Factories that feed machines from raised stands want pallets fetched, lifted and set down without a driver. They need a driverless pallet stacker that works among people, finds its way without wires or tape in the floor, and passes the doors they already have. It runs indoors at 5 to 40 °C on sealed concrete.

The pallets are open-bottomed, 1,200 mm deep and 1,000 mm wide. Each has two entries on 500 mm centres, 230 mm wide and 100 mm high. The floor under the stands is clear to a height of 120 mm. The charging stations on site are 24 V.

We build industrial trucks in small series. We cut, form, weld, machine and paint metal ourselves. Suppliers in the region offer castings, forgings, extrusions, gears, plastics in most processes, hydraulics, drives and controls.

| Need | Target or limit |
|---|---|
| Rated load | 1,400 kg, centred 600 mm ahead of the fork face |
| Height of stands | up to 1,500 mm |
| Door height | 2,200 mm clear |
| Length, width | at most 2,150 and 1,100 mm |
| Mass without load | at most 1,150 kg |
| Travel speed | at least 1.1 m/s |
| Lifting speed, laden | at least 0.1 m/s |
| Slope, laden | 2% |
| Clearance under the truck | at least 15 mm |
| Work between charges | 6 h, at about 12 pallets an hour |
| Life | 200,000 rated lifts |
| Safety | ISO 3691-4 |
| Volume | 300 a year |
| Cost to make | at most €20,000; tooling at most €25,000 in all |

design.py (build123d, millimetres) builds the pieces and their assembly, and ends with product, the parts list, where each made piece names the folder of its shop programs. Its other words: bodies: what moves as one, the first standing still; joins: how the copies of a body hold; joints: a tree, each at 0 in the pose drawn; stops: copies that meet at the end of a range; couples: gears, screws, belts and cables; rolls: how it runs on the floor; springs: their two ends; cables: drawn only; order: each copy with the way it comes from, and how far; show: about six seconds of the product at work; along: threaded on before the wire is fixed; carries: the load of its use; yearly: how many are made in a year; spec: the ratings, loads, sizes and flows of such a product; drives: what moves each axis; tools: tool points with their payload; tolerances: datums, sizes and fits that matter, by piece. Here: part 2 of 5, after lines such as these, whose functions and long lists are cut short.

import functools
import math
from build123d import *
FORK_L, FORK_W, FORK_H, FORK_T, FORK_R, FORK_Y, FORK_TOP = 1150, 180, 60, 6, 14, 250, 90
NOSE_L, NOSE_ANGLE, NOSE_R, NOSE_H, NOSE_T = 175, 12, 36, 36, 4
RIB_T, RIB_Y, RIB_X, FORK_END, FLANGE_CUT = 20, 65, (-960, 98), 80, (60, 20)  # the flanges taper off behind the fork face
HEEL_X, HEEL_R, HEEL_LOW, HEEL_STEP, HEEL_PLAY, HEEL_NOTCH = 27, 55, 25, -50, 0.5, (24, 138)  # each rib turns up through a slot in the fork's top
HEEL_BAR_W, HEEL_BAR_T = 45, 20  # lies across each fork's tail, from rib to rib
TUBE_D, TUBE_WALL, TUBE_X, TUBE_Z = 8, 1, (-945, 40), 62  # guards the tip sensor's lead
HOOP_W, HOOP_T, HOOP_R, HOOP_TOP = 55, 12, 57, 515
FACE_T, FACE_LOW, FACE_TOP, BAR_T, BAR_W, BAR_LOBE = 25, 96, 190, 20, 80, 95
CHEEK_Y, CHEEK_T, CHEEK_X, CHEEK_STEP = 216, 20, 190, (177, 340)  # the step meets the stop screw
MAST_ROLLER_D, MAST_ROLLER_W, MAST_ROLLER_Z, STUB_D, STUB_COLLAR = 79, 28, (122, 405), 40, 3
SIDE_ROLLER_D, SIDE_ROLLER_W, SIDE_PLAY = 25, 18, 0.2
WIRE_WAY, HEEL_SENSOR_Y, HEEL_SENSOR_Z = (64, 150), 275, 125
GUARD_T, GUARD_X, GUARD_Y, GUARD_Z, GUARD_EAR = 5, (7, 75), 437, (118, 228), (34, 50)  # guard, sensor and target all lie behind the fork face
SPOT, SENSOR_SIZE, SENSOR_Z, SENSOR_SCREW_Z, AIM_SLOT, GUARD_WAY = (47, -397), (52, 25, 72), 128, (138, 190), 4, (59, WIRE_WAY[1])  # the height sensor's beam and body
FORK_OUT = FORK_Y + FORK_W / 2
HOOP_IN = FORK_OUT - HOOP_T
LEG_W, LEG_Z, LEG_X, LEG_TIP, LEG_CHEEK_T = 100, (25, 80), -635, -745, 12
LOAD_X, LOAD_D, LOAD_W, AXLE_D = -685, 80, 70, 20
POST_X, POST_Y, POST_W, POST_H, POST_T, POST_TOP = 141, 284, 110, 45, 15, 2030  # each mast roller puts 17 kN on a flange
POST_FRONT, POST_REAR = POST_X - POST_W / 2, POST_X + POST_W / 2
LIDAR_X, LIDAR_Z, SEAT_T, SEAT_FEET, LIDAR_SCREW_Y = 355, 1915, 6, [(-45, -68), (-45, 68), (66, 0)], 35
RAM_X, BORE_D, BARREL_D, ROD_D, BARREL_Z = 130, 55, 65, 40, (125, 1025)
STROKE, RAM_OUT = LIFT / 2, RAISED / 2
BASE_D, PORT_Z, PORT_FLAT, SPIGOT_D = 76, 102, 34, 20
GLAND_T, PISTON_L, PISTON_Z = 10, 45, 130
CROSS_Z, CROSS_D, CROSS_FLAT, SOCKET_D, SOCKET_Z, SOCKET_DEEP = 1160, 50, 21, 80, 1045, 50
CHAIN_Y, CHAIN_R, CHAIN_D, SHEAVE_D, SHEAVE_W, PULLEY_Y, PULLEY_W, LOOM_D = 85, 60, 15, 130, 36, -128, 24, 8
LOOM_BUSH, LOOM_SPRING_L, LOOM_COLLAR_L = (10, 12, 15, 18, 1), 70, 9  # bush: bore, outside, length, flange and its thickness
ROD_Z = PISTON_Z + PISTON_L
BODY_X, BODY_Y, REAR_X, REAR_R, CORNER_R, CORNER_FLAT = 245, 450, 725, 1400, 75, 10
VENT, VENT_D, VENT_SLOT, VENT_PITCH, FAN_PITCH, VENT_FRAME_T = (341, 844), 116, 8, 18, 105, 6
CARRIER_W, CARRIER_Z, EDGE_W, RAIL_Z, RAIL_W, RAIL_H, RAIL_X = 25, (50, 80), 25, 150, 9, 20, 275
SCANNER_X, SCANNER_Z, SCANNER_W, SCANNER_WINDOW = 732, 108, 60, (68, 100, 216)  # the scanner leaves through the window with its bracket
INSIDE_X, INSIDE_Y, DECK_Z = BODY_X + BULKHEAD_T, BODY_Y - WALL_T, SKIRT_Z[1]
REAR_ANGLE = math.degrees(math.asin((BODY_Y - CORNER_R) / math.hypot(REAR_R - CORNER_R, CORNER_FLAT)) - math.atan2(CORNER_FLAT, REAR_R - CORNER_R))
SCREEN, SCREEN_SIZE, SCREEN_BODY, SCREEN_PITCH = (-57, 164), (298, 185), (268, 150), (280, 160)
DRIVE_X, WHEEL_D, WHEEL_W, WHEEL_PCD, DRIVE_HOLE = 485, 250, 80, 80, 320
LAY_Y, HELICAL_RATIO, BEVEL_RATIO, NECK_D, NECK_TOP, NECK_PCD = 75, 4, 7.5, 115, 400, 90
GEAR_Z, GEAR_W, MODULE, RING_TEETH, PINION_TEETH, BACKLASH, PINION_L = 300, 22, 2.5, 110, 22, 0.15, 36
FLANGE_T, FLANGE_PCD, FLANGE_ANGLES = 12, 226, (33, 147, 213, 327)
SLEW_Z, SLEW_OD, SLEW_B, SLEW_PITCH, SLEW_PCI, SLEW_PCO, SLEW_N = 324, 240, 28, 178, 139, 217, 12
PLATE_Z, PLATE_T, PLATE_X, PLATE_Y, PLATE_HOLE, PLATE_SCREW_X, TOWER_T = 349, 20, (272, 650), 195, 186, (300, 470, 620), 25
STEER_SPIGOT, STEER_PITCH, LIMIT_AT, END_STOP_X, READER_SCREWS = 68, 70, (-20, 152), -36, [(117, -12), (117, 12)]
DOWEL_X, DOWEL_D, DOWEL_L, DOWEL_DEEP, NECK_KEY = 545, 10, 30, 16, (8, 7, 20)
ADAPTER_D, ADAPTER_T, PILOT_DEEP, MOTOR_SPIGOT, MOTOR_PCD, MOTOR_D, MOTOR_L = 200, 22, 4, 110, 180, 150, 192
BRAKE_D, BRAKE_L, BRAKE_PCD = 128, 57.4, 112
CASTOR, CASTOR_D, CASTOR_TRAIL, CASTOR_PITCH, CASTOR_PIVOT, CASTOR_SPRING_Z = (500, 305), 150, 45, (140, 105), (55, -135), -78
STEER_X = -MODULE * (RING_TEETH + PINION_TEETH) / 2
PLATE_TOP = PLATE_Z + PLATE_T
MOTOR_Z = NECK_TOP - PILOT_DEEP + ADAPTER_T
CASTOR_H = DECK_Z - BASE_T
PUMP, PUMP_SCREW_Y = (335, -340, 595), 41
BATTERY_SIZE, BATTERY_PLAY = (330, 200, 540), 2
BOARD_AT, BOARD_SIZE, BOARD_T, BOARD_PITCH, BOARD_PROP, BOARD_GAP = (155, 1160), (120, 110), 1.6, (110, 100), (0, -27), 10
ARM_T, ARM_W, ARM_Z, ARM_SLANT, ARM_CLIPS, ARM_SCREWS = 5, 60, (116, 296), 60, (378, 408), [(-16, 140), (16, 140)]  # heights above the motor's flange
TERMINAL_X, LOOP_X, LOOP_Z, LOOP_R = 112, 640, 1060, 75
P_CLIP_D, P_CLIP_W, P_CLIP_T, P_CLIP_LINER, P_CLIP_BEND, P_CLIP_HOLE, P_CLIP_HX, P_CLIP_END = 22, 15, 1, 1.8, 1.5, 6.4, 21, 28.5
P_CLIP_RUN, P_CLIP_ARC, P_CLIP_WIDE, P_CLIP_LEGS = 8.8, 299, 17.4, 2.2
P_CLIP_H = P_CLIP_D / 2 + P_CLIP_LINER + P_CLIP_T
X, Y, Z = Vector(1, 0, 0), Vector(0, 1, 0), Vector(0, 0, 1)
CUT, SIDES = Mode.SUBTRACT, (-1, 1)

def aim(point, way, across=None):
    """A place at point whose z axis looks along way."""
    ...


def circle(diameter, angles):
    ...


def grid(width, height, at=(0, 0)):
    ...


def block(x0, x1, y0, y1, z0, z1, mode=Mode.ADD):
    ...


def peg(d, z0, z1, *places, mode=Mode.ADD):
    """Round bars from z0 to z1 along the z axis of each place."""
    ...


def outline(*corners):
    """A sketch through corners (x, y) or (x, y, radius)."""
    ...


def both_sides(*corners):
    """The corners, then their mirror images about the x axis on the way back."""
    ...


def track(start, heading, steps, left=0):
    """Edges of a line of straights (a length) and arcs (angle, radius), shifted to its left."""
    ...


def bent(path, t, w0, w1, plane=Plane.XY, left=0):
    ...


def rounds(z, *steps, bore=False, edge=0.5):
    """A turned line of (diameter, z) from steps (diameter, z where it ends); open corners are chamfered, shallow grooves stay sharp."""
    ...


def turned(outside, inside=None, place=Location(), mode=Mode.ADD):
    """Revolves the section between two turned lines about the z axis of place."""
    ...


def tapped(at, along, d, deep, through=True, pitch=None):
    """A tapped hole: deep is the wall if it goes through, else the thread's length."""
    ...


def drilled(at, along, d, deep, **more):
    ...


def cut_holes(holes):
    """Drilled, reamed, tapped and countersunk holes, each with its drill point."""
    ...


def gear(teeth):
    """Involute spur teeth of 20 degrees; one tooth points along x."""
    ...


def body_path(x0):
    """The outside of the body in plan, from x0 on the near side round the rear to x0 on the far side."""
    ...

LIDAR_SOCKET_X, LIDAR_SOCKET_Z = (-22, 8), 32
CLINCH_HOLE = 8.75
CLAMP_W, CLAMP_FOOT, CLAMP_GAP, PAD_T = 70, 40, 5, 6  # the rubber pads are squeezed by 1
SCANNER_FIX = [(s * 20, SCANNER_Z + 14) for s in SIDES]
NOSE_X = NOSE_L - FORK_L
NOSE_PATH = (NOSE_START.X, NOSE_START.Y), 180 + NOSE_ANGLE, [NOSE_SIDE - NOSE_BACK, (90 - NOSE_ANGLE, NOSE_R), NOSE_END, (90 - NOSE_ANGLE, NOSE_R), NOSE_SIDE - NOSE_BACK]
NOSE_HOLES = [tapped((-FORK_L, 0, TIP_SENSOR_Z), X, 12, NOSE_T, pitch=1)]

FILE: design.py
def make_fork_nose():
    with BuildPart() as nose:
        bent(NOSE_PATH, NOSE_T, -FORK_H, 0)
        block(-FORK_L, NOSE_X, -FORK_W, FORK_W, -FORK_H, -NOSE_H, mode=CUT)
        for edge in (side := track(*NOSE_PATH))[0], side[-1].reversed():  # the sides deepen toward the flanges
            plane = Plane(edge @ 0, x_dir=edge % 0, z_dir=(edge % 0).cross(Z))
            inward = plane.z_dir * (1 if plane.z_dir.Y * (edge @ 0).Y < 0 else -1)
            extrude(plane * outline((0, -NOSE_H), (0, -FORK_H), (edge.length - 12, -NOSE_H)), NOSE_T, dir=inward)
        cut_holes(NOSE_HOLES)
    return nose.part


FORK_LOW, FORK_UNDER = FORK_TOP - FORK_H, FORK_TOP - FORK_T


# A fork's 4.1 kN m goes round the heel in its two ribs, in unwelded metal: 185 MPa in the radius, which is ground smooth. The ribs are welded through the slots'
# whole depth, and the slots' ends filled and ground flush: 155 MPa along those seams and 90 across their ends. Each lasts about a million rated lifts.
def make_fork_rib():
    with BuildPart() as rib:
        with BuildSketch():
            under = [(RIB_X[0], FORK_UNDER - 28, 6), (RIB_X[0] + 300, FORK_LOW), (-300, FORK_LOW), (-120, HEEL_LOW), (FORK_END - 20, HEEL_LOW, 20)]
            back = [(FORK_END, 60), (FORK_END, FORK_UNDER, 20), (RIB_X[1], FORK_UNDER + 20, 20), (RIB_X[1], FACE_TOP - 20, 20), (BAR_W, FACE_TOP)]
            add(outline((RIB_X[0], FORK_UNDER), *under, *back, (HEEL_X, FACE_TOP), (HEEL_X, FORK_TOP, HEEL_R), (HEEL_STEP, FORK_TOP), (HEEL_STEP, FORK_UNDER)))
            with Locations(WIRE_WAY):
                Circle(10, mode=CUT)
        extrude(amount=RIB_T)
    return rib.part


HEEL_BAR_X, HEEL_BAR_L, HEEL_BAR_TOP = FORK_END - HEEL_BAR_W, 2 * RIB_Y - RIB_T, FORK_TOP + HEEL_BAR_T


# The bar takes both ribs' thrust to the cheek. Its ends are bevelled at the welding bench and welded through to the ribs; its long edges are seamed to the fork.
def make_heel_bar():
    with BuildPart() as bar:
        block(HEEL_BAR_X, FORK_END, -HEEL_BAR_L / 2, HEEL_BAR_L / 2, 0, HEEL_BAR_T)
    return bar.part


TUBE_Y, TUBE_L = FORK_Y - RIB_Y - (RIB_T + TUBE_D) / 2, TUBE_X[1] - TUBE_X[0]


def make_lead_tube():  # stitch-welded to the inner rib before that goes into the fork; the lead is threaded from the tip, then gets its plug
    with BuildPart() as tube:
        peg(TUBE_D, 0, TUBE_L)
        peg(TUBE_D - 2 * TUBE_WALL, 0, TUBE_L, mode=CUT)
    return tube.part


JUNCTION_SCREWS = [(s * 52, WIRE_WAY[1]) for s in SIDES]
FACE_HOLES = [tapped((s * HEEL_SENSOR_Y, HEEL_SENSOR_Z, FACE_T), -Z, 12, FACE_T, pitch=1) for s in SIDES]
FACE_HOLES += [tapped((y, z, FACE_T), -Z, 5, 12, through=False) for y, z in JUNCTION_SCREWS]


def make_carriage_plate():  # stands clear of the forks, and is notched over the ribs' heels
    (w, top), inner, outer = HEEL_NOTCH, FORK_Y - RIB_Y, FORK_Y + RIB_Y
    half = [(inner - w / 2, FACE_LOW), (inner - w / 2, top, 2), (inner + w / 2, top, 2), (inner + w / 2, FACE_LOW),
            (outer - w / 2, FACE_LOW), (outer - w / 2, top, 2), (HOOP_IN, top), (HOOP_IN, FACE_TOP)]
    with BuildPart() as plate:
        extrude(outline(*half, *[(-c[0], *c[1:]) for c in reversed(half)]), FACE_T)
        cut_holes(FACE_HOLES)
    return plate.part


BAR_HOLES = [tapped((RAM_X - CHAIN_R, PULLEY_Y, BAR_T), -Z, 16, BAR_T, pitch=1.5)]  # gland of the sensor cable


def make_carriage_bar():
    slot, end = (CHEEK_Y - 0.5, CHEEK_Y + CHEEK_T + 0.5), HOOP_IN - 1.5
    with BuildPart() as bar:
        with BuildSketch():
            add(outline(*both_sides((0, end), (BAR_W, end, 10), (BAR_W, slot[1]), (FACE_T, slot[1]), (FACE_T, slot[0]), (BAR_W, slot[0]), (BAR_W, 170, 10),
                                    (BAR_LOBE, 150, 10), (BAR_LOBE, 65, 10), (BAR_W, 45, 10))))
            with Locations(*[(RAM_X - CHAIN_R, y) for y in (-CHAIN_Y, CHAIN_Y)]):
                Circle(8.75, mode=CUT)  # chain anchors
        extrude(amount=BAR_T)
        cut_holes(BAR_HOLES)
    return bar.part


ROLLER_PLAY = (POST_W - 2 * POST_T - MAST_ROLLER_D) / 2 + 0.03  # the rollers lie pressed on their tracks
MAST_ROLLERS = [(POST_X + ROLLER_PLAY, MAST_ROLLER_Z[0]), (POST_X - ROLLER_PLAY, MAST_ROLLER_Z[1])]  # the load leans the carriage forward
STUB_SEAT = 42


def make_carriage_cheek():  # its notch bears on the heel bar's top and back and on the fork's end, and is welded there, and to the plate and the carriage bar
    top = MAST_ROLLER_Z[1] + 42
    with BuildPart() as cheek:
        with BuildSketch():
            toe = [(FACE_T, HEEL_BAR_TOP + 20), (HEEL_BAR_X, HEEL_BAR_TOP + 6), (HEEL_BAR_X, HEEL_BAR_TOP)]
            add(outline(*toe, (FORK_END, HEEL_BAR_TOP), (FORK_END, FORK_UNDER), (CHEEK_X, FORK_UNDER, 10), (CHEEK_X, CHEEK_STEP[1]), (*CHEEK_STEP, 2),
                        (CHEEK_STEP[0], top, 30), (POST_FRONT, top, 20), (HOOP_W, HOOP_TOP - HOOP_T), (FACE_T, HOOP_TOP - HOOP_T)))
            with Locations(*MAST_ROLLERS):
                Circle(STUB_SEAT / 2 + 0.15, mode=CUT)
            with Locations(WIRE_WAY):
                Circle(10, mode=CUT)
        extrude(amount=CHEEK_T)
    return cheek.part


HOOP_LEG = HOOP_TOP - FACE_LOW - HOOP_R
HOOP_PATH = (FORK_OUT, FACE_LOW), 90, [HOOP_LEG, (90, HOOP_R), 2 * (FORK_OUT - HOOP_R), (90, HOOP_R), HOOP_LEG]


def make_backrest_hoop():
    with BuildPart() as hoop:
        bent(HOOP_PATH, HOOP_T, 0, HOOP_W, Plane.YZ)
    return hoop.part


GUARD_PATH = (GUARD_X[0], -FORK_OUT), -90, [GUARD_Y - FORK_OUT - 2 * GUARD_T, (90, 2 * GUARD_T), GUARD_X[1] - GUARD_X[0] - 2 * GUARD_T]


def make_sensor_guard():  # the sensor swings 2 degrees each way about its upper screw, to aim it
    with BuildPart() as guard:
        bent(GUARD_PATH, GUARD_T, *GUARD_Z)
        with BuildSketch(Plane.YZ.offset(GUARD_X[0])):
            with Locations((SPOT[1], SENSOR_SCREW_Z[0])):
                SlotCenterToCenter(AIM_SLOT, 5.5)
            with Locations((SPOT[1], SENSOR_SCREW_Z[1])):
                Circle(2.75)
        extrude(amount=GUARD_T, mode=CUT)
    return guard.part


def make_guard_ear():
    w, h = GUARD_EAR
    with BuildPart() as ear:
        extrude(outline((0, 0), (-w, 0, 4), (-w, -h / 2, 8), (-w / 2, -h, 8), (0, -h)), GUARD_T)
    return ear.part


# ---------------------------------------------------------------- crosshead
SOCKET_L = CROSS_Z - CROSS_FLAT - SOCKET_Z
SOCKET_LINES = rounds(0, (SOCKET_D, 60), (44, SOCKET_L), edge=2), rounds(0, (ROD_D + 0.1, SOCKET_DEEP), (0, SOCKET_L), bore=True, edge=1)
SOCKET_HOLES = [tapped((-SOCKET_D / 2, 0, SOCKET_DEEP / 2), X, 10, (SOCKET_D - ROD_D) / 2)]


def make_crosshead_socket():
    with BuildPart() as socket:
        turned(*SOCKET_LINES)
        cut_holes(SOCKET_HOLES)
    return socket.part


BEARING_W, BEARING_D, JOURNAL, CROSS_FLAT_L = 21, 80, 35.01, 56  # 6307
SHEAVE_SEAT = BEARING_D - 0.03  # the outer ring turns under a standing load: 80 P7, 0.008 to 0.051 tight
SEAT_IN, SEAT_OUT = CHAIN_Y - BEARING_W / 2, CHAIN_Y + BEARING_W / 2
PULLEY_IN, PULLEY_OUT = PULLEY_Y + PULLEY_W / 2 + 0.2, PULLEY_Y - PULLEY_W / 2 - 0.2
CROSS_LINE = rounds(PULLEY_OUT - 8, (30, PULLEY_OUT - 1.6), (28.6, PULLEY_OUT), (30, PULLEY_IN), (JOURNAL - 0.1, -SEAT_OUT - 1.6), (33, -SEAT_OUT), (JOURNAL, -SEAT_IN),
                    (45, -66), (CROSS_D, 66),
                    (45, SEAT_IN), (JOURNAL, SEAT_OUT), (33, SEAT_OUT + 1.6), (JOURNAL - 0.1, SEAT_OUT + 7))


def make_crosshead_shaft():
    with BuildPart() as shaft:
        turned(CROSS_LINE)
        block(CROSS_FLAT, CROSS_D, -CROSS_D, CROSS_D, -CROSS_FLAT_L / 2, CROSS_FLAT_L / 2, mode=CUT)
    return shaft.part


SHEAVE_LINES = (rounds(-SHEAVE_W / 2, (SHEAVE_D, -12), (2 * CHAIN_R - CHAIN_D, 12), (SHEAVE_D, SHEAVE_W / 2), edge=1),
                rounds(-SHEAVE_W / 2, (72, -BEARING_W / 2), (SHEAVE_SEAT, BEARING_W / 2), (83.5, BEARING_W / 2 + 2.65), (SHEAVE_SEAT, SHEAVE_W / 2), bore=True))
PULLEY_LINES = rounds(-PULLEY_W / 2, (SHEAVE_D, -5), (2 * CHAIN_R - LOOM_D, 5), (SHEAVE_D, PULLEY_W / 2), edge=1), rounds(-PULLEY_W / 2, (30.2, PULLEY_W / 2), bore=True)


def make_chain_sheave():
    with BuildPart() as sheave:
        turned(*SHEAVE_LINES)
    return sheave.part


def make_cable_pulley():
    with BuildPart() as pulley:
        turned(*PULLEY_LINES)
    return pulley.part


# ---------------------------------------------------------------- steering
SLEW_ANGLES = [15 + 360 * k / SLEW_N for k in range(SLEW_N)]
SLEW_SEAT, PILOT_PLAY, SLEW_PLAY = SLEW_Z + SLEW_B - PLATE_Z, 0.04, 0.15
PLATE_SCREWS = [(x - DRIVE_X, s * (PLATE_Y - TOWER_T / 2)) for x in PLATE_SCREW_X for s in SIDES]
STEER_SCREWS = grid(STEER_PITCH, STEER_PITCH, (STEER_X, 0))
PLATE_HOLES = [tapped((x, y, PLATE_T), -Z, 8, PLATE_T) for x, y in circle(SLEW_PCO, SLEW_ANGLES)] + [tapped((x, y, PLATE_T), -Z, 6, 12, through=False) for x,
        y in STEER_SCREWS]
PLATE_HOLES += [tapped((LIMIT_AT[0], s * LIMIT_AT[1], PLATE_T), -Z, 12, PLATE_T, pitch=1) for s in SIDES] + [tapped((x, y, PLATE_T), -Z, 4, 9, through=False) for x,
        y in READER_SCREWS]
TOOLING_HOLES = grid(280, 280, (-10, 0))  # hold the plate on the mill, and later take cable ties
PLATE_HOLES += [drilled((x, y, PLATE_T), -Z, d, PLATE_T + 1) for d, places in ((13.5, PLATE_SCREWS), (6.6, TOOLING_HOLES)) for x, y in places]
DOWELS = [(DOWEL_X - DRIVE_X, s * (PLATE_Y - TOWER_T / 2)) for s in SIDES]
PLATE_HOLES += [drilled((x, y, PLATE_T), -Z, DOWEL_D - 0.2, PLATE_T + 4, ream=DOWEL_D + 0.02) for x, y in DOWELS]


def make_drive_plate():
    with BuildPart() as plate:
        with BuildSketch():
            with Locations((sum(PLATE_X) / 2 - DRIVE_X, 0)):
                RectangleRounded(PLATE_X[1] - PLATE_X[0], 2 * PLATE_Y, 12)
            Circle(PLATE_HOLE / 2, mode=CUT)
        extrude(amount=PLATE_T)
        peg(SLEW_OD + SLEW_PLAY, 0, SLEW_SEAT, mode=CUT)  # pilots of the slewing ring and the steering gearhead
        peg(STEER_SPIGOT + PILOT_PLAY, 0, PLATE_T, (STEER_X, 0), mode=CUT)
        cut_holes(PLATE_HOLES)
    return plate.part


RING_H, RING_BOSS = SLEW_Z - GEAR_Z, 165
RING_TIP = MODULE * (RING_TEETH + 2)
RING_LINES = [(RING_TIP, 0), (RING_TIP, GEAR_W), (RING_BOSS, GEAR_W), (RING_BOSS, RING_H)], rounds(0, (NECK_D + PILOT_PLAY, RING_H), bore=True, edge=1)
RING_HOLES = [tapped((x, y, RING_H), -Z, 8, RING_H) for x, y in circle(SLEW_PCI, SLEW_ANGLES)] + [tapped((x, y, 0), Z, 10, GEAR_W) for x,
        y in circle(FLANGE_PCD, FLANGE_ANGLES)]


def make_ring_gear():  # the gearbox's neck centres it in the slewing ring
    with BuildPart() as ring:
        extrude(gear(RING_TEETH), GEAR_W, dir=Z)
        peg(RING_BOSS, GEAR_W, RING_H)
        turned(RING_LINES[1], mode=CUT)
        cut_holes(RING_HOLES)
    return ring.part


STEER_SHAFT, KEY_W, KEY_TOP = 20, 6, 12.8  # DIN 6885 keyway
PINION_LINES = rounds(0, (MODULE * (PINION_TEETH + 2), GEAR_W), (40, PINION_L)), rounds(0, (STEER_SHAFT + 0.02, PINION_L), bore=True)


def make_steering_pinion():
    with BuildPart() as pinion:
        turned(*PINION_LINES)
        extrude(gear(PINION_TEETH), PINION_L, dir=Z, mode=Mode.INTERSECT)
        block(0, KEY_TOP, -KEY_W / 2, KEY_W / 2, 0, PINION_L, mode=CUT)
    return pinion.part


NECK_SCREWS, MOTOR_SCREWS = circle(NECK_PCD, (45, 135, 225, 315)), circle(MOTOR_PCD, (45, 135, 225, 315))
ADAPTER_LINES = rounds(0, (ADAPTER_D, ADAPTER_T), edge=1), rounds(0, (NECK_D + PILOT_PLAY, PILOT_DEEP), (60, ADAPTER_T - PILOT_DEEP),
        (MOTOR_SPIGOT + PILOT_PLAY, ADAPTER_T), bore=True)
ADAPTER_HOLES = [drilled((x, y, ADAPTER_T - PILOT_DEEP), -Z, 9, ADAPTER_T, countersink=18) for x, y in NECK_SCREWS] + [tapped((x, y, ADAPTER_T), -Z, 8, ADAPTER_T) for x,
        y in MOTOR_SCREWS]


def make_motor_adapter():
    with BuildPart() as adapter:
        turned(*ADAPTER_LINES)
        cut_holes(ADAPTER_HOLES)
    return adapter.part


# ---------------------------------------------------------------- bought: standard parts
CAP = {3: (5.5, 2.5), 4: (7, 3), 5: (8.5, 4), 6: (10, 5), 8: (13, 6), 10: (16, 8), 12: (18, 10), 16: (24, 14)}  # head and key
NUT = {4: (7, 3.2), 10: (16, 5), 12: (18, 6), 16: (24, 14.8)}  # across flats, height


def hexagon(flats, z0, z1, mode=Mode.ADD):
    extrude(Pos(0, 0, z0) * outline(*circle(flats / math.cos(math.pi / 6), range(0, 360, 60))), z1 - z0, mode=mode)


@functools.cache
def screw(standard, d, length):
    """Socket screw: ISO4762 cap, ISO10642 countersunk or ISO4026 set screw."""
    shank = [(0.8 * d, -length), (d, 0.1 * d - length)]
    head = {"ISO4762": [(d, 0), (CAP[d][0], 0), (CAP[d][0], 0.9 * d), (CAP[d][0] - 0.2 * d, d)], "ISO10642": [(d, -0.62 * d), (2.24 * d, 0)],
            "ISO4026": [(d, 0)]}[standard]
    with BuildPart() as part:
        turned(shank + head)
        hexagon(CAP[d][1] * (1 if standard == "ISO4762" else 0.6), head[-1][1] - 0.5 * d, head[-1][1], mode=CUT)
    return part.part


@functools.cache
def nut(d):
    with BuildPart() as part:
        hexagon(NUT[d][0], 0, NUT[d][1])
        peg(d, 0, NUT[d][1], mode=CUT)
    return part.part


@functools.cache
def ring(bore, outside, length, z=0):
    """Washer, spacer, bush, seal or bearing ring."""
    with BuildPart() as part:
        peg(outside, z, z + length)
        peg(bore, z, z + length, mode=CUT)
    return part.part


@functools.cache
def circlip(groove, width, lug, t, gap):
    """DIN 471 on a shaft, or with a negative width and lug DIN 472 in a bore, as it sits in its groove."""
    ears = circle(groove + lug, [-90 + s * math.degrees((gap + abs(lug)) / (groove + lug)) for s in SIDES])
    with BuildPart() as clip:
        add(ring(*sorted((groove, groove + 2 * width)), t))
        peg(0.96 * abs(lug), 0, t, *ears)
        peg(2.5, 0, t, *ears, mode=CUT)
        block(-gap / 2, gap / 2, -groove, 0, 0, t, mode=CUT)
    return clip.part


def make_plate_dowel():
    with BuildPart() as dowel:
        turned(rounds(0, (DOWEL_D, DOWEL_L), edge=1))
    return dowel.part


def make_neck_key():  # DIN 6885 A
    w, h, length = NECK_KEY
    with BuildPart() as key:
        with BuildSketch():
            SlotOverall(length, w)
        extrude(amount=h)
    return key.part


def make_battery_eye():  # DIN 580 M10
    with BuildPart() as eye:
        turned([(8, -17), (10, -16), (10, 0), (25, 0), (25, 3.5), (3, 8)])
        with Locations(aim((0, 0, 22.5), Y)):
            Torus(17.5, 5)
    return eye.part


def make_loom_bush():
    bore, outside, length, flange, t = LOOM_BUSH
    with BuildPart() as bush:
        turned([(outside - 0.92, t - length), (outside, t - length + 0.8), (outside, 0), (flange, 0), (flange, t)], [(bore, t - length), (bore, t - 0.3), (bore + 0.6, t)])
        fillet(bush.edges().filter_by(GeomType.CIRCLE).group_by(Axis.Z)[-1].sort_by(SortBy.RADIUS)[-1], 0.2)
    return bush.part


def make_panel_stud():
    with BuildPart() as stud:
        turned([(5.5, 0), (5.5, 1), (4, 1), (4, 12)])
    return stud.part


def make_clinch_nut():
    with BuildPart() as part:
        turned([(CLINCH_HOLE, -0.9), (CLINCH_HOLE, 0), (11, 0), (11, 4)], [(6, -0.9), (6, 4)])
    return part.part


def make_board_standoff():
    with BuildPart() as part:
        hexagon(5.5, 0, BOARD_GAP)
        peg(3, -6, 0)
        peg(3, BOARD_GAP - 7, BOARD_GAP, mode=CUT)
    return part.part


def grommet(hole, wall, bore):
    """Rubber grommet: its flange lies on z = 0, its lip springs out behind the wall."""
    with BuildPart() as part:
        turned([(hole + 3, -2), (hole + 5, 0), (hole, 0), (hole, wall), (hole + 1.4, wall), (hole - 1, wall + 1.8)], [(bore, -2), (bore, wall + 1.8)])
    return part.part


def make_p_clip_band():
    r, b = P_CLIP_H - P_CLIP_T / 2, P_CLIP_BEND + P_CLIP_T / 2  # to the middle of the band: the loop, the upper leg's bend
    upper = P_CLIP_LEGS - P_CLIP_T / 2
    fall = math.degrees(math.asin((P_CLIP_H - upper - b) / (r + b)))
    xb = (r + b) * math.cos(math.radians(fall))
    with BuildPart() as band:
        with BuildLine(Plane.XZ) as path:
            Line((P_CLIP_END, P_CLIP_T / 2), (0, P_CLIP_T / 2))
            CenterArc((0, P_CLIP_H), r, -90, -270 - fall)
            CenterArc((xb, upper + b), b, 180 - fall, 90 + fall)
            Line((xb, upper), (P_CLIP_END, upper))
        with BuildSketch(Plane(origin=(P_CLIP_END, 0, P_CLIP_T / 2), x_dir=Y, z_dir=-X)):
            Rectangle(P_CLIP_W, P_CLIP_T)
        sweep(path=path.line)
        peg(P_CLIP_HOLE, -1, 5, (P_CLIP_HX, 0), mode=CUT)
        fillet(band.edges().filter_by(Axis.Z).group_by(Axis.X)[-1], 0.4 * P_CLIP_W)
    return band.part


def make_p_clip_liner():
    with BuildPart() as liner:
        with BuildSketch(Plane.YZ) as channel:  # grips the band's edges
            with Locations((0, (P_CLIP_T + P_CLIP_LINER - 0.8) / 2)):
                Rectangle(P_CLIP_WIDE, P_CLIP_T + P_CLIP_LINER + 0.8)
            with Locations((0, P_CLIP_T / 2)):
                Rectangle(P_CLIP_W + 0.1, P_CLIP_T + 0.1, mode=CUT)
            with Locations((0, -0.5)):
                Rectangle(P_CLIP_W - 4, 1.2, mode=CUT)
        extrude(amount=P_CLIP_RUN)
        revolve(channel.sketch, axis=Axis((0, 0, P_CLIP_H), Y), revolution_arc=P_CLIP_ARC)
        split(bisect_by=Plane.XY)  # the screw presses the lips flat on the face below
    return liner.part


def make_hood_peg():  # DIN 923 M8 x 4
    with BuildPart() as part:
        turned([(6.4, -11), (8, -10), (8, 0), (10, 0), (10, 4), (16, 4), (16, 7.8)])
        block(-1, 1, -8, 8, 5.9, 7.8, mode=CUT)
    return part.part


def make_battery_pad():
    with BuildPart() as pad:
        Box(120, CLAMP_W - 10, PAD_T, align=(Align.CENTER, Align.CENTER, Align.MIN))
    return pad.part


def make_cable_gland():
    with BuildPart() as gland:
        hexagon(19, 0, 3.5)
        turned([(16, -8), (16, 0), (15, 0), (15, 5.5), (21, 5.5), (21, 20), (15, 25)])
        peg(LOOM_D + 0.4, -8, 25, mode=CUT)
    return gland.part


# ---------------------------------------------------------------- bought: wheels but for the load rollers
def make_load_roller_core():
    with BuildPart() as core:
        turned(rounds(-LOAD_W / 2, (60, LOAD_W / 2)), rounds(-LOAD_W / 2, (46.99, 14 - LOAD_W / 2), (41, LOAD_W / 2 - 14), (46.99, LOAD_W / 2), bore=True))
    return core.part


def tyre(bore, d, w, edge=3):
    with BuildPart() as part:
        turned(rounds(-w / 2, (d, w / 2), edge=edge), [(bore, -w / 2), (bore, w / 2)])
    return part.part


# A combined bearing: the mast roller runs on the post's flange, the side roller on its web. The screw sets the side roller 2 either way, from between the cheeks.
# The rollers are taken off while the stub is welded and the carriage coated
STUB_BACK, STUB_END, HOLDER_D, HOLDER_Z = -CHEEK_T - 6, STUB_COLLAR + MAST_ROLLER_W, 32, 2
SIDE_AXLE = aim((0, 0, POST_Y - POST_T - CHEEK_Y - CHEEK_T - SIDE_PLAY - SIDE_ROLLER_D / 2), X)
STUB_HOLES = [tapped((0, 0, STUB_BACK), Z, 10, -STUB_BACK, through=False)]


def make_roller_stub():
    with BuildPart() as stub:
        turned(rounds(STUB_BACK, (STUB_SEAT, 0), (50, STUB_COLLAR), (STUB_D, STUB_END)), [(10, STUB_BACK), (10, 0), (HOLDER_D, 0), (HOLDER_D, STUB_END)])
    return stub.part


def make_side_roller_holder():
    gap = SIDE_ROLLER_W / 2 + 0.2
    with BuildPart() as holder:
        turned(rounds(HOLDER_Z, (HOLDER_D - 0.06, STUB_END - 1)))
        block(-gap, gap, -HOLDER_D, HOLDER_D, HOLDER_Z + 5, STUB_END, mode=CUT)
        peg(12, -gap, gap, SIDE_AXLE)
    return holder.part


CASTOR_AXLE = (-CASTOR_TRAIL, CASTOR_D / 2 - CASTOR_H)
CASTOR_STOP, CASTOR_SEATS, CASTOR_SWING, CASTOR_PLATE = (46, CASTOR_SPRING_Z), (54, 104), 6, (175, 140, 10)


def across(x, z):
    return aim((x, 0, z), Y)


def make_castor_plate():
    with BuildPart() as plate:
        extrude(outline(*both_sides(*[(s * CASTOR_PLATE[0] / 2, CASTOR_PLATE[1] / 2, 10) for s in SIDES])), CASTOR_PLATE[2], dir=-Z)
        turned([(44, -46), (44, -40.1), (30, -40.1), (30, -20), (90, -20), (90, -10)])  # ball race and king pin
        peg(13.5, -CASTOR_PLATE[2], 0, *grid(*CASTOR_PITCH), mode=CUT)
    return plate.part


def make_castor_fork():
    with BuildPart() as fork:
        peg(96, -30, -20)
        block(-35, 112, -40, 40, -40, -30)
        extrude(Plane.XZ * outline((-35, -40), (112, -40), (112, -105), (68, -152, 12), (36, -152, 12), (20, -70)), 40, both=True)
        block(-40, CASTOR_SEATS[1], -33, 33, -160, -40, mode=CUT)
        peg(16, -40, 40, across(*CASTOR_PIVOT))
        window = Vector(CASTOR_PIVOT) + (Vector(CASTOR_STOP) - Vector(CASTOR_PIVOT)).rotate(Axis.Z, -CASTOR_SWING / 2)
        peg(16.05, -40, 40, across(window.X, window.Y), mode=CUT)  # limits the arm's swing
        peg(30.1, -40, -20, mode=CUT)
    return fork.part


def make_castor_arm():
    with BuildPart() as arm:
        extrude(Plane.XZ * outline((-63, -158, 16), (72, -153, 16), (72, -115), (CASTOR_SEATS[0], -98), (CASTOR_SEATS[0], -60), (38, -60), (30, -118, 8),
                (-63, -122, 16)), 32.8, both=True)
        block(-70, 38, -26, 26, -160, -55, mode=CUT)
        peg(20, -32.8, 32.8, across(*CASTOR_AXLE))
        peg(10, -40, 40, across(*CASTOR_STOP))
        peg(16.1, -40, 40, across(*CASTOR_PIVOT), mode=CUT)
    return arm.part


def make_castor_wheel():
    with BuildPart() as wheel:
        turned([(40, -25.8), (40, -12), (110, -12), (110, -25), (CASTOR_D - 8, -25), (CASTOR_D, -21), (CASTOR_D, 21), (CASTOR_D - 8, 25), (110, 25), (110, 12), (40, 12),
                (40, 25.8)], [(20.1, -25.8), (20.1, 25.8)])
    return wheel.part


WHEEL_WEB, WHEEL_SCREWS = (-4, 8), circle(WHEEL_PCD, range(0, 360, 72))


def make_drive_wheel_rim():
    with BuildPart() as rim:
        turned(rounds(-WHEEL_W / 2, (200, WHEEL_W / 2)), rounds(-WHEEL_W / 2, (180, WHEEL_WEB[0]), (50.05, WHEEL_WEB[1]), (180, WHEEL_W / 2), bore=True))
        peg(11, *WHEEL_WEB, *WHEEL_SCREWS, mode=CUT)
    return rim.part


# ---------------------------------------------------------------- bought: drive
AXLE = across(0, WHEEL_D / 2)
HELICAL_Z, CROWN_R, CROWN_IN, LAY_BEARINGS, OUT_BEARINGS = (266, 282), 78, 56, (212, 246), (46, 102)
NECK_HOLES = [tapped((x, y, NECK_TOP), -Z, 8, 18, through=False) for x, y in NECK_SCREWS]
KEY_SEAT = aim((0, 4 - NECK_D / 2, PLATE_TOP + 14), -Y, Z)  # the key clocks the encoder ring to the wheel
HUB_HOLES = [tapped((x, y, WHEEL_WEB[1]), Z, 10, 14) | {"tap_depth": 14} for x, y in WHEEL_SCREWS]

def make_gearbox_housing():
    under = GEAR_Z - FLANGE_T
    with BuildPart() as housing:
        turned(rounds(258, (200, under), (250, GEAR_Z), (NECK_D - PILOT_PLAY, NECK_TOP), edge=1))
        with Locations(KEY_SEAT):
            add(make_neck_key(), mode=CUT)
        peg(136, 258, under, (0, LAY_Y))
        block(110, 166, -12, 12, under, GEAR_Z)  # lug for the limit switches and end stops
        extrude(Pos(0, 0, WHEEL_D / 2) * outline((-32, 46, 8), (32, 46, 8), (32, 122, 16), (-32, 122, 16)), 258 - WHEEL_D / 2)
        turned(rounds(36, (92, 46), (176, 128), edge=3), place=AXLE)
        turned(rounds(36, (62, OUT_BEARINGS[0]), (72, OUT_BEARINGS[0] + 18), (162, OUT_BEARINGS[1]), (72, OUT_BEARINGS[1] + 18), (56, 123), edge=0.01)[1:], place=AXLE,
               mode=CUT)
        peg(62, 35, 40, AXLE, mode=CUT)
        for d, z0, z1 in ((24, 190, 264), (124, 264, 284), *[(42, z, z + 12) for z in LAY_BEARINGS]):
            peg(d, z0, z1, (0, LAY_Y), mode=CUT)
        peg(36, 264, 290, mode=CUT)
        peg(42, 290, NECK_TOP, mode=CUT)
        peg(11, under, GEAR_Z, *circle(FLANGE_PCD, FLANGE_ANGLES), mode=CUT)
        cut_holes(NECK_HOLES)
    return housing.part


def make_gearbox_output_shaft():
    face = lambda r: LAY_Y + r / BEVEL_RATIO + 0.3
    inner, outer = OUT_BEARINGS[0] + 18, OUT_BEARINGS[1]
    with BuildPart() as shaft:
        turned([(48, -6), (50, -5), (50, WHEEL_WEB[1]), (110, WHEEL_WEB[1]), (110, 22), (35, 22), (35, inner), (46, inner), (46, 88), (2 * CROWN_IN, 88),
                (2 * CROWN_IN, face(CROWN_IN)),
                (2 * CROWN_R, face(CROWN_R)), (2 * CROWN_R, 98), (46, 98), (46, outer), (35, outer), (35, outer + 18)])
        peg(10, WHEEL_WEB[1], 22, *WHEEL_SCREWS, mode=CUT)
    return shaft.part


def make_gearbox_lay_shaft():
    wheel, low = 2 * LAY_Y * HELICAL_RATIO / (HELICAL_RATIO + 1) - 0.3, WHEEL_D / 2
    with BuildPart() as shaft:
        turned([(2 * CROWN_IN / BEVEL_RATIO, low + CROWN_IN), (2 * CROWN_R / BEVEL_RATIO, low + CROWN_R), (2 * CROWN_R / BEVEL_RATIO, 207), (20, 207), (20, HELICAL_Z[0]),
                (wheel, HELICAL_Z[0]), (wheel, HELICAL_Z[1])])
    return shaft.part


MOTOR_END = 60  # length of the motor's shaft below its flange


def make_gearbox_input_shaft():
    with BuildPart() as shaft:
        turned(rounds(HELICAL_Z[0], (2 * LAY_Y / (HELICAL_RATIO + 1) - 0.3, HELICAL_Z[1]), (25, 290), (20, 302), (27, 345), (38, NECK_TOP - 4)))
        peg(20.04, MOTOR_Z - MOTOR_END - 2, NECK_TOP, mode=CUT)
        block(0, KEY_TOP, -KEY_W / 2, KEY_W / 2, MOTOR_Z - MOTOR_END - 2, NECK_TOP, mode=CUT)
    return shaft.part


BRAKE_SCREWS, ENCODER_SCREWS, MOTOR_STUDS, STACK = circle(BRAKE_PCD, (90, 210, 330)), [(0, -37), (0, 37)], [(95, y) for y in (-28, 0, 28)], (45, 150)
MOTOR_HOLES = [tapped((x, y, MOTOR_L), -Z, 6, 14, through=False) for x, y in BRAKE_SCREWS] + [tapped((TERMINAL_X, y, z), -X, 6, 14, through=False) for y, z in ARM_SCREWS]
BRAKE_HOLES = [tapped((x, y, BRAKE_L), -Z, 3, 8, through=False) for x, y in ENCODER_SCREWS]
STUD_TOP, ENCODER_L, ENCODER_TAB = 185, 32, 4


def make_traction_motor_housing():
    with BuildPart() as housing:
        block(60, TERMINAL_X, -45, 45, 110, STUD_TOP - 14)  # terminal box
        peg(14, STUD_TOP - 14, STUD_TOP, *MOTOR_STUDS)
        turned(rounds(0.5 - PILOT_DEEP, (MOTOR_SPIGOT, 0), (ADAPTER_D, 12), (MOTOR_D, MOTOR_L)))
        turned([(21, -4), (21, 5), (47, 5), (47, 19), (134, 19), (134, MOTOR_L - 22), (47, MOTOR_L - 22), (47, MOTOR_L - 8), (21, MOTOR_L - 8), (21, MOTOR_L)], mode=CUT)
        peg(9, 0, 12, *MOTOR_SCREWS, mode=CUT)
        cut_holes(MOTOR_HOLES)
    return housing.part


def make_traction_motor_rotor():
    with BuildPart() as rotor:
        turned(rounds(-MOTOR_END, (20, 19), (26, STACK[0]), (80, STACK[1]), (26, MOTOR_L - 22), (20, MOTOR_L + 40), (11.98, MOTOR_L + BRAKE_L + ENCODER_L + 9)))
        for z in (3 - MOTOR_END, MOTOR_L + 4):
            block(0, KEY_TOP - 0.3, -KEY_W / 2, KEY_W / 2, z, z + 28)  # keys
    return rotor.part


def make_brake_body():
    with BuildPart() as body:
        peg(BRAKE_D, 0, 9)
        add(ring(96, BRAKE_D - 2, 9, 9))  # spacer and dust ring
        turned(rounds(18, (BRAKE_D - 1, 25.2), (BRAKE_D, BRAKE_L)))  # armature and coil
        peg(35, 0, BRAKE_L, mode=CUT)
        peg(6.4, 0, BRAKE_L, *BRAKE_SCREWS, mode=CUT)
        cut_holes(BRAKE_HOLES)
    return body.part


def make_brake_disc():
    with BuildPart() as disc:
        turned([(92, 9.15), (92, 17.85), (34, 17.85), (34, 29)], [(20, 9.15), (20, 29)])  # released: it runs free between flange and armature
        block(0, KEY_TOP, -KEY_W / 2, KEY_W / 2, 9, 29, mode=CUT)
    return disc.part


def make_motor_encoder():
    with BuildPart() as encoder:
        peg(58, 0, ENCODER_L)
        block(-7, 7, -43, 43, 0, ENCODER_TAB)
        peg(20.1, 0, ENCODER_L, mode=CUT)
        peg(3.4, 0, ENCODER_TAB, *ENCODER_SCREWS, mode=CUT)
    return encoder.part


HUB_SCREW_Z = ENCODER_L + 5
ENCODER_HOLES = [tapped((13, 0, HUB_SCREW_Z), -X, 4, 7) | {"tap_depth": 7}]


def make_motor_encoder_hub():
    with BuildPart() as hub:
        turned(rounds(2, (20, ENCODER_L + 0.3), (26, HUB_SCREW_Z + 5)), rounds(2, (12, HUB_SCREW_Z + 5), bore=True))
        peg(4, 4, 14, aim((0, 0, HUB_SCREW_Z), X), mode=CUT)
    return hub.part


def slew_section(side):
    p, h, c = SLEW_PITCH / 2, 8, SLEW_B / 2
    gap = 0.25 * side
    return [(2 * (p + gap), 0), (2 * (p + gap), c - h), (2 * (p + h + max(gap, 0)), c), (2 * (p + gap), c + h), (2 * (p + gap), SLEW_B)]


SLEW_SINK = 8.6


def make_slewing_outer_ring():
    with BuildPart() as outer:
        turned(rounds(0, (SLEW_OD, SLEW_B), edge=1.4), slew_section(1))
        peg(9, 0, SLEW_B, *circle(SLEW_PCO, SLEW_ANGLES), mode=CUT)
        peg(14, 0, SLEW_SINK, *circle(SLEW_PCO, SLEW_ANGLES), mode=CUT)
    return outer.part


def make_slewing_inner_ring():
    with BuildPart() as inner:
        turned(slew_section(-1), rounds(0, (NECK_D, SLEW_B), bore=True, edge=1.4))
        peg(9, 0, SLEW_B, *circle(SLEW_PCI, SLEW_ANGLES), mode=CUT)
        peg(14, SLEW_B - SLEW_SINK, SLEW_B, *circle(SLEW_PCI, SLEW_ANGLES), mode=CUT)
    return inner.part


STEER_TOP, STEER_END = 225, GEAR_Z + 1 - PLATE_TOP
STEER_HOLES = [tapped((0, 0, STEER_END), Z, 6, 18, through=False)]


def make_steering_motor():
    with BuildPart() as motor:
        turned(rounds(STEER_END + PINION_L + 1, (STEER_SPIGOT, 10), (80, 100)))
        extrude(outline(*both_sides((-45, 45, 6), (45, 45, 6))), 10)
        extrude(Pos(0, 0, 100) * outline(*both_sides((-30, 30, 8), (30, 30, 8))), STEER_TOP - 110)
        peg(16, STEER_TOP - 10, STEER_TOP, (0, -14), (0, 14))  # power and encoder sockets
        peg(25.1, STEER_END, 60, mode=CUT)
        peg(6.6, 0, 10, *grid(STEER_PITCH, STEER_PITCH), mode=CUT)
    return motor.part


def make_steering_shaft():
    with BuildPart() as shaft:
        turned(rounds(STEER_END, (STEER_SHAFT, STEER_END + PINION_L - 1), (25, 60)))
        block(0, KEY_TOP - 0.3, 0.01 - KEY_W / 2, KEY_W / 2 - 0.01, STEER_END + 3, STEER_END + 31)  # key
        cut_holes(STEER_HOLES)
    return shaft.part


RING_SCREW_Z, RING_HUB_D = 17, 139
ENCODER_RING_HOLES = [tapped((0, RING_HUB_D / 2, RING_SCREW_Z), -Y, 5, 12) | {"tap_depth": 12}]


def make_steering_encoder_ring():  # its hub stands on the slewing ring
    seat, top = SLEW_Z + SLEW_B - PLATE_TOP - 4, RING_SCREW_Z + 5
    with BuildPart() as part:
        turned(rounds(seat, (130, 0), (150, 12), (RING_HUB_D, top)), rounds(seat, (NECK_D + 0.02, top), bore=True))
        block(-NECK_KEY[0] / 2 - 0.01, NECK_KEY[0] / 2 + 0.01, -NECK_D / 2 - 3.3, 0, seat, top, mode=CUT)
        peg(5, NECK_D / 2 - 2, RING_HUB_D / 2 + 1, across(0, RING_SCREW_Z), mode=CUT)
    return part.part


def make_steering_encoder_reader():
    with BuildPart() as reader:
        block(75.5, 108, -14, 14, 0, 18)
        block(108, 124, -18, 18, 0, 6)
        peg(4.5, 0, 6, *READER_SCREWS, mode=CUT)
    return reader.part


# ---------------------------------------------------------------- bought: hydraulics and chains
UNION_L, BLOCK_W, BLOCK_H, PUMP_STUDS = 48, 120, 70, [(-24, 170), (24, 170)]
GAUGE_X, GAUGE_L = 42, 62
# Filled to its mark the tank holds 5 l; at full lift the ram has taken 1.9 l, and 70 mm of oil still stand over the strainer
TANK_X, TANK_W, TANK_Z, TANK_T, TANK_NECK, FILLER, STRAINER_Z = (-65, 125), 150, (-305, -55), 3, 116, (98, -48), (-292, -252)
BLOCK_HOLES = [tapped((INSIDE_X - PUMP[0], s * PUMP_SCREW_Y, 0), X, 10, 20, through=False)
               for s in SIDES] + [tapped((0, BLOCK_W / 2, 0), -Y, 16, 14, through=False, pitch=1.5)]
BLOCK_HOLES += [tapped((GAUGE_X, BLOCK_W / 2, 0), -Y, 14, 14, through=False, pitch=1.5)]  # M14 x 1.5 port, ISO 9974, on the cylinder's side of the check valve


def hose_union():
    """A hexagon body in an M16 x 1.5 port, with the hose's nut and ferrule."""
    with BuildPart() as union:
        hexagon(22, 0, 14)
        hexagon(22, 17, 30)
        turned([(16, -11), (16, 0), (18, 0), (18, 30), (21, 30), (21, UNION_L)])
        peg(7, -11, UNION_L, mode=CUT)
    return union.part


PORT_HOLE = tapped((0, -PORT_FLAT, PORT_Z), Y, 16, 14, through=False, pitch=1.5)  # M16 x 1.5 port, ISO 9974
OIL_HOLES = [drilled((0, 0, PISTON_Z), -Z, 10, PISTON_Z - PORT_Z + 6, countersink=30), drilled((0, -PORT_FLAT, PORT_Z), Y, 8, PORT_FLAT)]
GLAND_LOW, GLAND_TOP, GLAND_THREAD, BUSH_L, WIPER_L = PISTON_Z + PISTON_L + STROKE, BARREL_Z[1] + GLAND_T, (58, BARREL_Z[1] - 28), 30, 6
BUSH_Z, BREATHER = GLAND_TOP - WIPER_L - BUSH_L, aim((0, 0, GLAND_LOW + 10), X)  # the breather vents the room above the piston
SEAL_Z, GUIDE_Z, PISTON_D, ROD_L = (6, 16), (22, 37), BORE_D - 0.6, SOCKET_Z + SOCKET_DEEP - ROD_Z


def make_cylinder_barrel():
    with BuildPart() as barrel:
        turned(rounds(LEG_Z[1] - 15, (SPIGOT_D, LEG_Z[1]), (BASE_D, BARREL_Z[0]), (BARREL_D, BARREL_Z[1]), edge=1))
        peg(BORE_D, PISTON_Z, BARREL_Z[1], mode=CUT)
        peg(*GLAND_THREAD, BARREL_Z[1], mode=CUT)
        block(-BASE_D, BASE_D, -BASE_D, -PORT_FLAT, LEG_Z[1], BARREL_Z[0], mode=CUT)
        peg(3, 0, BARREL_D, BREATHER, mode=CUT)
        cut_holes([PORT_HOLE, *OIL_HOLES])
    return barrel.part


def make_cylinder_gland():  # screwed into the barrel; it takes the piston at full pressure
    with BuildPart() as gland:
        turned(rounds(GLAND_LOW, (BORE_D - 0.06, GLAND_THREAD[1]), (GLAND_THREAD[0], BARREL_Z[1]), (BARREL_D, GLAND_TOP)),
               rounds(GLAND_LOW, (ROD_D + 1, BUSH_Z), (ROD_D + 4, GLAND_TOP - WIPER_L), (ROD_D + 10, GLAND_TOP), bore=True))
        peg(3, 0, BARREL_D, BREATHER, mode=CUT)
    return gland.part


def make_piston():
    with BuildPart() as piston:
        turned(rounds(0, (PISTON_D, SEAL_Z[0]), (BORE_D - 10, SEAL_Z[1]), (PISTON_D, GUIDE_Z[0]), (BORE_D - 5, GUIDE_Z[1]), (PISTON_D, PISTON_L), edge=0.3))
    return piston.part


def make_piston_rod():
    with BuildPart() as rod:
        turned([(ROD_D, 0), (ROD_D, ROD_L - 5), (ROD_D - 3, ROD_L)])
    return rod.part


def make_valve_block():
    with BuildPart() as part:
        block(INSIDE_X - PUMP[0], BLOCK_W / 2, -BLOCK_W / 2, BLOCK_W / 2, -BLOCK_H / 2, BLOCK_H / 2)
        block(-35, 35, -30, 30, -BLOCK_H / 2 - 75, -BLOCK_H / 2)  # gear pump
        turned([(45, STRAINER_Z[0]), (45, STRAINER_Z[1]), (16, STRAINER_Z[1]), (16, -BLOCK_H / 2 - 75)])  # suction pipe and strainer
        peg(22, BLOCK_W / 2, BLOCK_W / 2 + 25, aim((0, -30, 0), X))  # relief valve
        cut_holes(BLOCK_HOLES)
    return part.part


def make_lowering_valve():
    with BuildPart() as valve:
        hexagon(24, 0, 10)
        turned(rounds(10, (38, 55), (18, 65)))
        block(-12, 12, -32, -15, 20, 45)  # plug
    return valve.part


def make_pump_motor():
    with BuildPart() as motor:
        turned(rounds(BLOCK_H / 2, (129, 60), (125, 195), (129, 222), (50, 230), edge=2))
        peg(14, 50, 76, *[aim((0, y, z), X) for y, z in PUMP_STUDS])
    return motor.part


def make_oil_tank():
    with BuildPart() as tank:
        for t, mode in ((0, Mode.ADD), (TANK_T, CUT)):
            plan = outline(*both_sides((TANK_X[0] + t, TANK_W / 2 - t, 20 - t), (TANK_X[1] - t, TANK_W / 2 - t, 20 - t)))
            extrude(Pos(0, 0, TANK_Z[0] + t) * plan, TANK_Z[1] - TANK_Z[0] - 2 * t, dir=Z, mode=mode)
            peg(TANK_NECK - 2 * t, TANK_Z[1] - t, -BLOCK_H / 2, mode=mode)
            peg(32 - 2 * t, TANK_Z[1] - t, TANK_Z[1] + 20, FILLER, mode=mode)
        peg(38, TANK_Z[1] + 20, TANK_Z[1] + 34, FILLER)  # filler and breather cap
    return tank.part


def make_pressure_sensor():
    with BuildPart() as sensor:
        hexagon(22, 0, 10)
        turned([(14, -11), (14, 0), (20, 0), (20, GAUGE_L - 12), (12, GAUGE_L - 12), (12, GAUGE_L)])  # it ends in an M12 socket
    return sensor.part


ANCHOR_PIN = 58


def make_chain_anchor():
    with BuildPart() as anchor:
        peg(16, -55, 32)
        block(-11, 11, -16, 16, 32, 70)
        block(-11, 11, -10.7, 10.7, 46, 70, mode=CUT)
        peg(6, -20, 20, across(0, ANCHOR_PIN))
    return anchor.part


# ---------------------------------------------------------------- bought: sensors, controls and electrics
def barrel_sensor(length):
    """M12 x 1 sensor; its face is z = 0."""
    with BuildPart() as sensor:
        turned(rounds(0, (12, length)))
    return sensor.part


LIDAR_LEVELS = (47, 150, 177, 222)
LIDAR_SOCKET, M12_GRIP, M12_PLUG_L = aim((LIDAR_SOCKET_X[0], 59, LIDAR_SOCKET_Z), Y), 9, 45
LIDAR_THREAD = {"male": True, "d": 12, "pitch": 1, "from": tuple(LIDAR_SOCKET.position), "to": tuple(LIDAR_SOCKET.position + Y * M12_GRIP)}
LIDAR_HOLES = [tapped((0, s * LIDAR_SCREW_Y, 0), Z, 6, 12, through=False) for s in SIDES]


def lidar_section(z):
    return Pos(0, 0, z) * outline(*both_sides((-57, 57, 14), (58, 57, 48)))


def make_lidar_base():
    with BuildPart() as base:
        extrude(lidar_section(0), LIDAR_LEVELS[0])
        peg(15, 50, 66, *[aim((x, 0, LIDAR_SOCKET_Z), -Y) for x in LIDAR_SOCKET_X])  # capped service sockets
        turned([(16, -10), (16, 0), (12, 0), (12, M12_GRIP)], place=LIDAR_SOCKET)  # M12 socket for supply and Ethernet
        cut_holes(LIDAR_HOLES)
    return base.part


def make_lidar_plug():
    with BuildPart() as plug:
        turned([(15, 0), (15, 14), (13, 14), (13, 34), (9, M12_PLUG_L)], [(12, 0), (12, M12_GRIP), (0, M12_GRIP), (0, M12_PLUG_L)])
    return plug.part


def make_lidar_body():
    with BuildPart() as body:
        extrude(lidar_section(LIDAR_LEVELS[0]), LIDAR_LEVELS[1] - LIDAR_LEVELS[0])
        extrude(lidar_section(108) - Pos(0, 0, 108) * outline(*both_sides((-55.5, 55.5, 13), (56.5, 55.5, 47))), 1.5, mode=CUT)  # seam
        block(55, 60, -9, 9, 88, 122, mode=CUT)
    return body.part


def make_lidar_display():
    with BuildPart() as display:
        block(55, 58.5, -9, 9, 88, 122)
    return display.part


def make_lidar_cap():
    with BuildPart() as cap:
        extrude(lidar_section(LIDAR_LEVELS[1]), 16)
        turned([(112, LIDAR_LEVELS[1] + 16), (110, LIDAR_LEVELS[2] - 4), (100, LIDAR_LEVELS[2])])
        peg(12, LIDAR_LEVELS[1], LIDAR_LEVELS[1] + 21, (-45, -45))  # spirit level
        peg(30.1, LIDAR_LEVELS[1], LIDAR_LEVELS[2], mode=CUT)
        peg(40, LIDAR_LEVELS[1], LIDAR_LEVELS[1] + 5, mode=CUT)
    return cap.part


LENS = aim((0, 0, 200), X)


def make_lidar_head():
    with BuildPart() as head:
        turned([(38, LIDAR_LEVELS[1] + 0.1), (38, LIDAR_LEVELS[1] + 4.9), (30, LIDAR_LEVELS[1] + 4.9), (30, LIDAR_LEVELS[2] + 0.2), (68, LIDAR_LEVELS[2] + 0.2),
                (64, LIDAR_LEVELS[3] - 3), (58, LIDAR_LEVELS[3])])
        peg(32, 26, 40, LENS, mode=CUT)
    return head.part


def make_lidar_window():
    with BuildPart() as window:
        peg(32, 26, 31, LENS)
    return window.part


SCANNER_LOW = 52
SCANNER_HOLES = [tapped((-SCANNER_W / 2, y, z - SCANNER_Z), X, 5, 9, through=False) for y, z in SCANNER_FIX]


def make_scanner_body():
    with BuildPart() as body:
        extrude(outline(*both_sides((-SCANNER_W / 2, SCANNER_W / 2, 3), (SCANNER_W / 2, SCANNER_W / 2, 14))), SCANNER_LOW)
        cut_holes(SCANNER_HOLES)
    return body.part


def make_scanner_window():
    with BuildPart() as window:
        turned([(58, SCANNER_LOW), (58, SCANNER_LOW + 4), (52, SCANNER_LOW + 6), (56, 82), (52, 86)])
    return window.part


SENSOR_X = GUARD_X[0] + GUARD_T
SENSOR_HOLES = [tapped((SENSOR_X, 0, z), X, 5, 9, through=False) for z in SENSOR_SCREW_Z]


def make_height_sensor():  # its lens is 54 mm above the middle of the target with the forks down
    deep, w, h = SENSOR_SIZE
    with BuildPart() as sensor:
        with BuildSketch(Plane.XZ):
            with Locations((SENSOR_X + deep / 2, SENSOR_Z + h / 2)):
                RectangleRounded(deep, h, 4)
        extrude(amount=w / 2, both=True)
        peg(18, SENSOR_Z - 4, SENSOR_Z, (SPOT[0], 0))  # lens
        cut_holes(SENSOR_HOLES)
    return sensor.part


def make_junction_box():
    with BuildPart() as box:
        block(-58, 58, -25, 25, 0, 4)
        block(-45, 45, -25, 25, 4, 34)
        peg(5.5, 0, 4, *[(y, 0) for y, _ in JUNCTION_SCREWS], mode=CUT)
    return box.part


def switch_edge(path, w, h, z):
    """A rubber safety edge of D section on the right of a track."""
    start = Vector(*path[0], z)
    section = Plane(start, x_dir=-Y, z_dir=-X) * outline((0, -h / 2), (w, -h / 2, 0.45 * min(2 * w, h)), (w, h / 2, 0.45 * min(2 * w, h)), (0, h / 2))
    with BuildPart() as edge:
        sweep(section, Pos(0, 0, z) * Wire(track(*path)))
    return edge.part


def make_bumper_edge():
    start, heading, steps = body_path(BODY_X)
    return switch_edge(((start[0], start[1] - CARRIER_W), heading, [(s[0], s[1] + CARRIER_W) if isinstance(s, tuple) else s for s in steps]), EDGE_W, 34, 0)


def make_skirt_edge():
    start, heading, steps = body_path(RAIL_X)
    return switch_edge((start, heading, [*steps[:3], (REAR_ANGLE - math.degrees((SCANNER_WINDOW[0] / 2 + 4) / REAR_R), REAR_R)]), RAIL_W, RAIL_H, 0)


def button_body(rim):
    with BuildPart() as body:
        turned([(22, -13), (22, 0), (29.5, 0), (29.5, rim - 1), (27.5, rim)])
        peg(18, rim - 6, rim, mode=CUT)
    return body.part


def stop_head(d):
    with BuildPart() as head:
        peg(18, 5, 20)
        peg(d, 20, 39)
        fillet(head.edges().group_by(Axis.Z)[-1], 8)
    return head.part


def make_key_switch_head():
    with BuildPart() as key:
        peg(18, 3, 14)
        extrude(Plane.XZ * outline((-4, 14), (4, 14), (11, 22, 3), (11, 38, 5), (-11, 38, 5), (-11, 22, 3)), 1.2, both=True)
    return key.part


BUTTON_DEEP = 47


def contact_block():
    with BuildPart() as contacts:
        block(-14.75, 14.75, -14.75, 14.75, -19, -13)
        block(-19, 19, -10, 10, -BUTTON_DEEP, -19)
    return contacts.part


SCREEN_DEEP, BEZEL_T, GLASS, GLASS_ROOM = 42, 6, (228, 132), 1.5
SCREEN_HOLES = [tapped((x, y, 0), Z, 3, 4.5) | {"tap_depth": 4.5} for x, y in grid(*SCREEN_PITCH)]


def make_touchscreen():
    w, h = SCREEN_SIZE
    with BuildPart() as screen:
        extrude(outline(*both_sides((-w / 2, h / 2, 5), (w / 2, h / 2, 5))), BEZEL_T)
        extrude(outline(*both_sides(*[(s * SCREEN_BODY[0] / 2, SCREEN_BODY[1] / 2, 3) for s in SIDES])), SCREEN_DEEP, dir=-Z)
        block(-GLASS[0] / 2, GLASS[0] / 2, -GLASS[1] / 2, GLASS[1] / 2, BEZEL_T - 4, BEZEL_T, mode=CUT)
        peg(3, 0, 4.5, *grid(*SCREEN_PITCH), mode=CUT)
    return screen.part


def make_touchscreen_glass():
    with BuildPart() as glass:
        with Locations((0, 0, BEZEL_T - 2)):
            Box(GLASS[0] - 2 * GLASS_ROOM, GLASS[1] - 2 * GLASS_ROOM, 2)
    return glass.part


def make_touchscreen_gasket():
    with BuildPart() as gasket:
        with Locations((0, 0, BEZEL_T - 3.5)):
            Box(*GLASS, 1)
            Box(GLASS[0] - 16, GLASS[1] - 16, 1, mode=CUT)
    return gasket.part


VENT_DEEP = 25


def vent_case():
    extrude(outline(*both_sides((-60, 60, 7), (60, 60, 7))), VENT_DEEP)
    peg(4.5, 0, VENT_DEEP, *grid(FAN_PITCH, FAN_PITCH), mode=CUT)


def make_fan_frame():
    with BuildPart() as frame:
        vent_case()
        peg(115.6, 0, VENT_DEEP, mode=CUT)
        peg(42, 0, 3.4)
        block(-59, 59, -2, 2, 0, 3.4)
        block(-2, 2, -59, 59, 0, 3.4)
    return frame.part


def make_fan_rotor():
    with BuildPart() as rotor:
        turned(rounds(3.6, (42, VENT_DEEP - 1), edge=1))
        with PolarLocations(37, 7), Locations((0, 0, 14)):
            Box(36, 24, 1.5, rotation=(35, 0, 0))
    return rotor.part


def make_sounder():
    with BuildPart() as sounder:
        vent_case()
        turned([(110, 0), (30, 18)], mode=CUT)
    return sounder.part


BATTERY_EYES, BATTERY_PLUG, BATTERY_CAN, PLUG_Z, HANDLE_Y = [(s * 115, s * 68) for s in SIDES], (40, 68), (40, -68), (20, 70), 68
BATTERY_HOLES = [tapped((x, y, BATTERY_SIZE[2]), -Z, 10, 20, through=False) for x, y in BATTERY_EYES]


def make_battery():  # drawn out by its handles onto a trolley, or lifted by its eyes
    (l, w, h) = BATTERY_SIZE
    handle = ((l / 2, 280), 0, [20, (90, 20), 90, (90, 20), 20])
    with BuildPart() as battery:
        block(-l / 2, l / 2, -w / 2, w / 2, 0, h)
        fillet(battery.edges().filter_by(Axis.Z) + battery.edges().filter_by(Axis.Y).group_by(Axis.Z)[-1], 6)
        for s in SIDES:
            bent(handle, 8, s * HANDLE_Y - 10, s * HANDLE_Y + 10, Plane.XZ)
        with Locations((*BATTERY_PLUG, h + PLUG_Z[0] / 2)):
            Box(44, 56, PLUG_Z[0])  # power socket
        peg(26, h, h + 12, BATTERY_CAN)
        cut_holes(BATTERY_HOLES)
    return battery.part


def make_battery_plug():
    with BuildPart() as plug:
        extrude(Pos(0, 0, PLUG_Z[0]) * outline((-20, -26), (20, -26), (20, 18), (12, 26), (-20, 26)), PLUG_Z[1] - PLUG_Z[0], dir=Z)
        block(20, 32, -15, 15, PLUG_Z[1] - 8, PLUG_Z[1])  # grip
    return plug.part
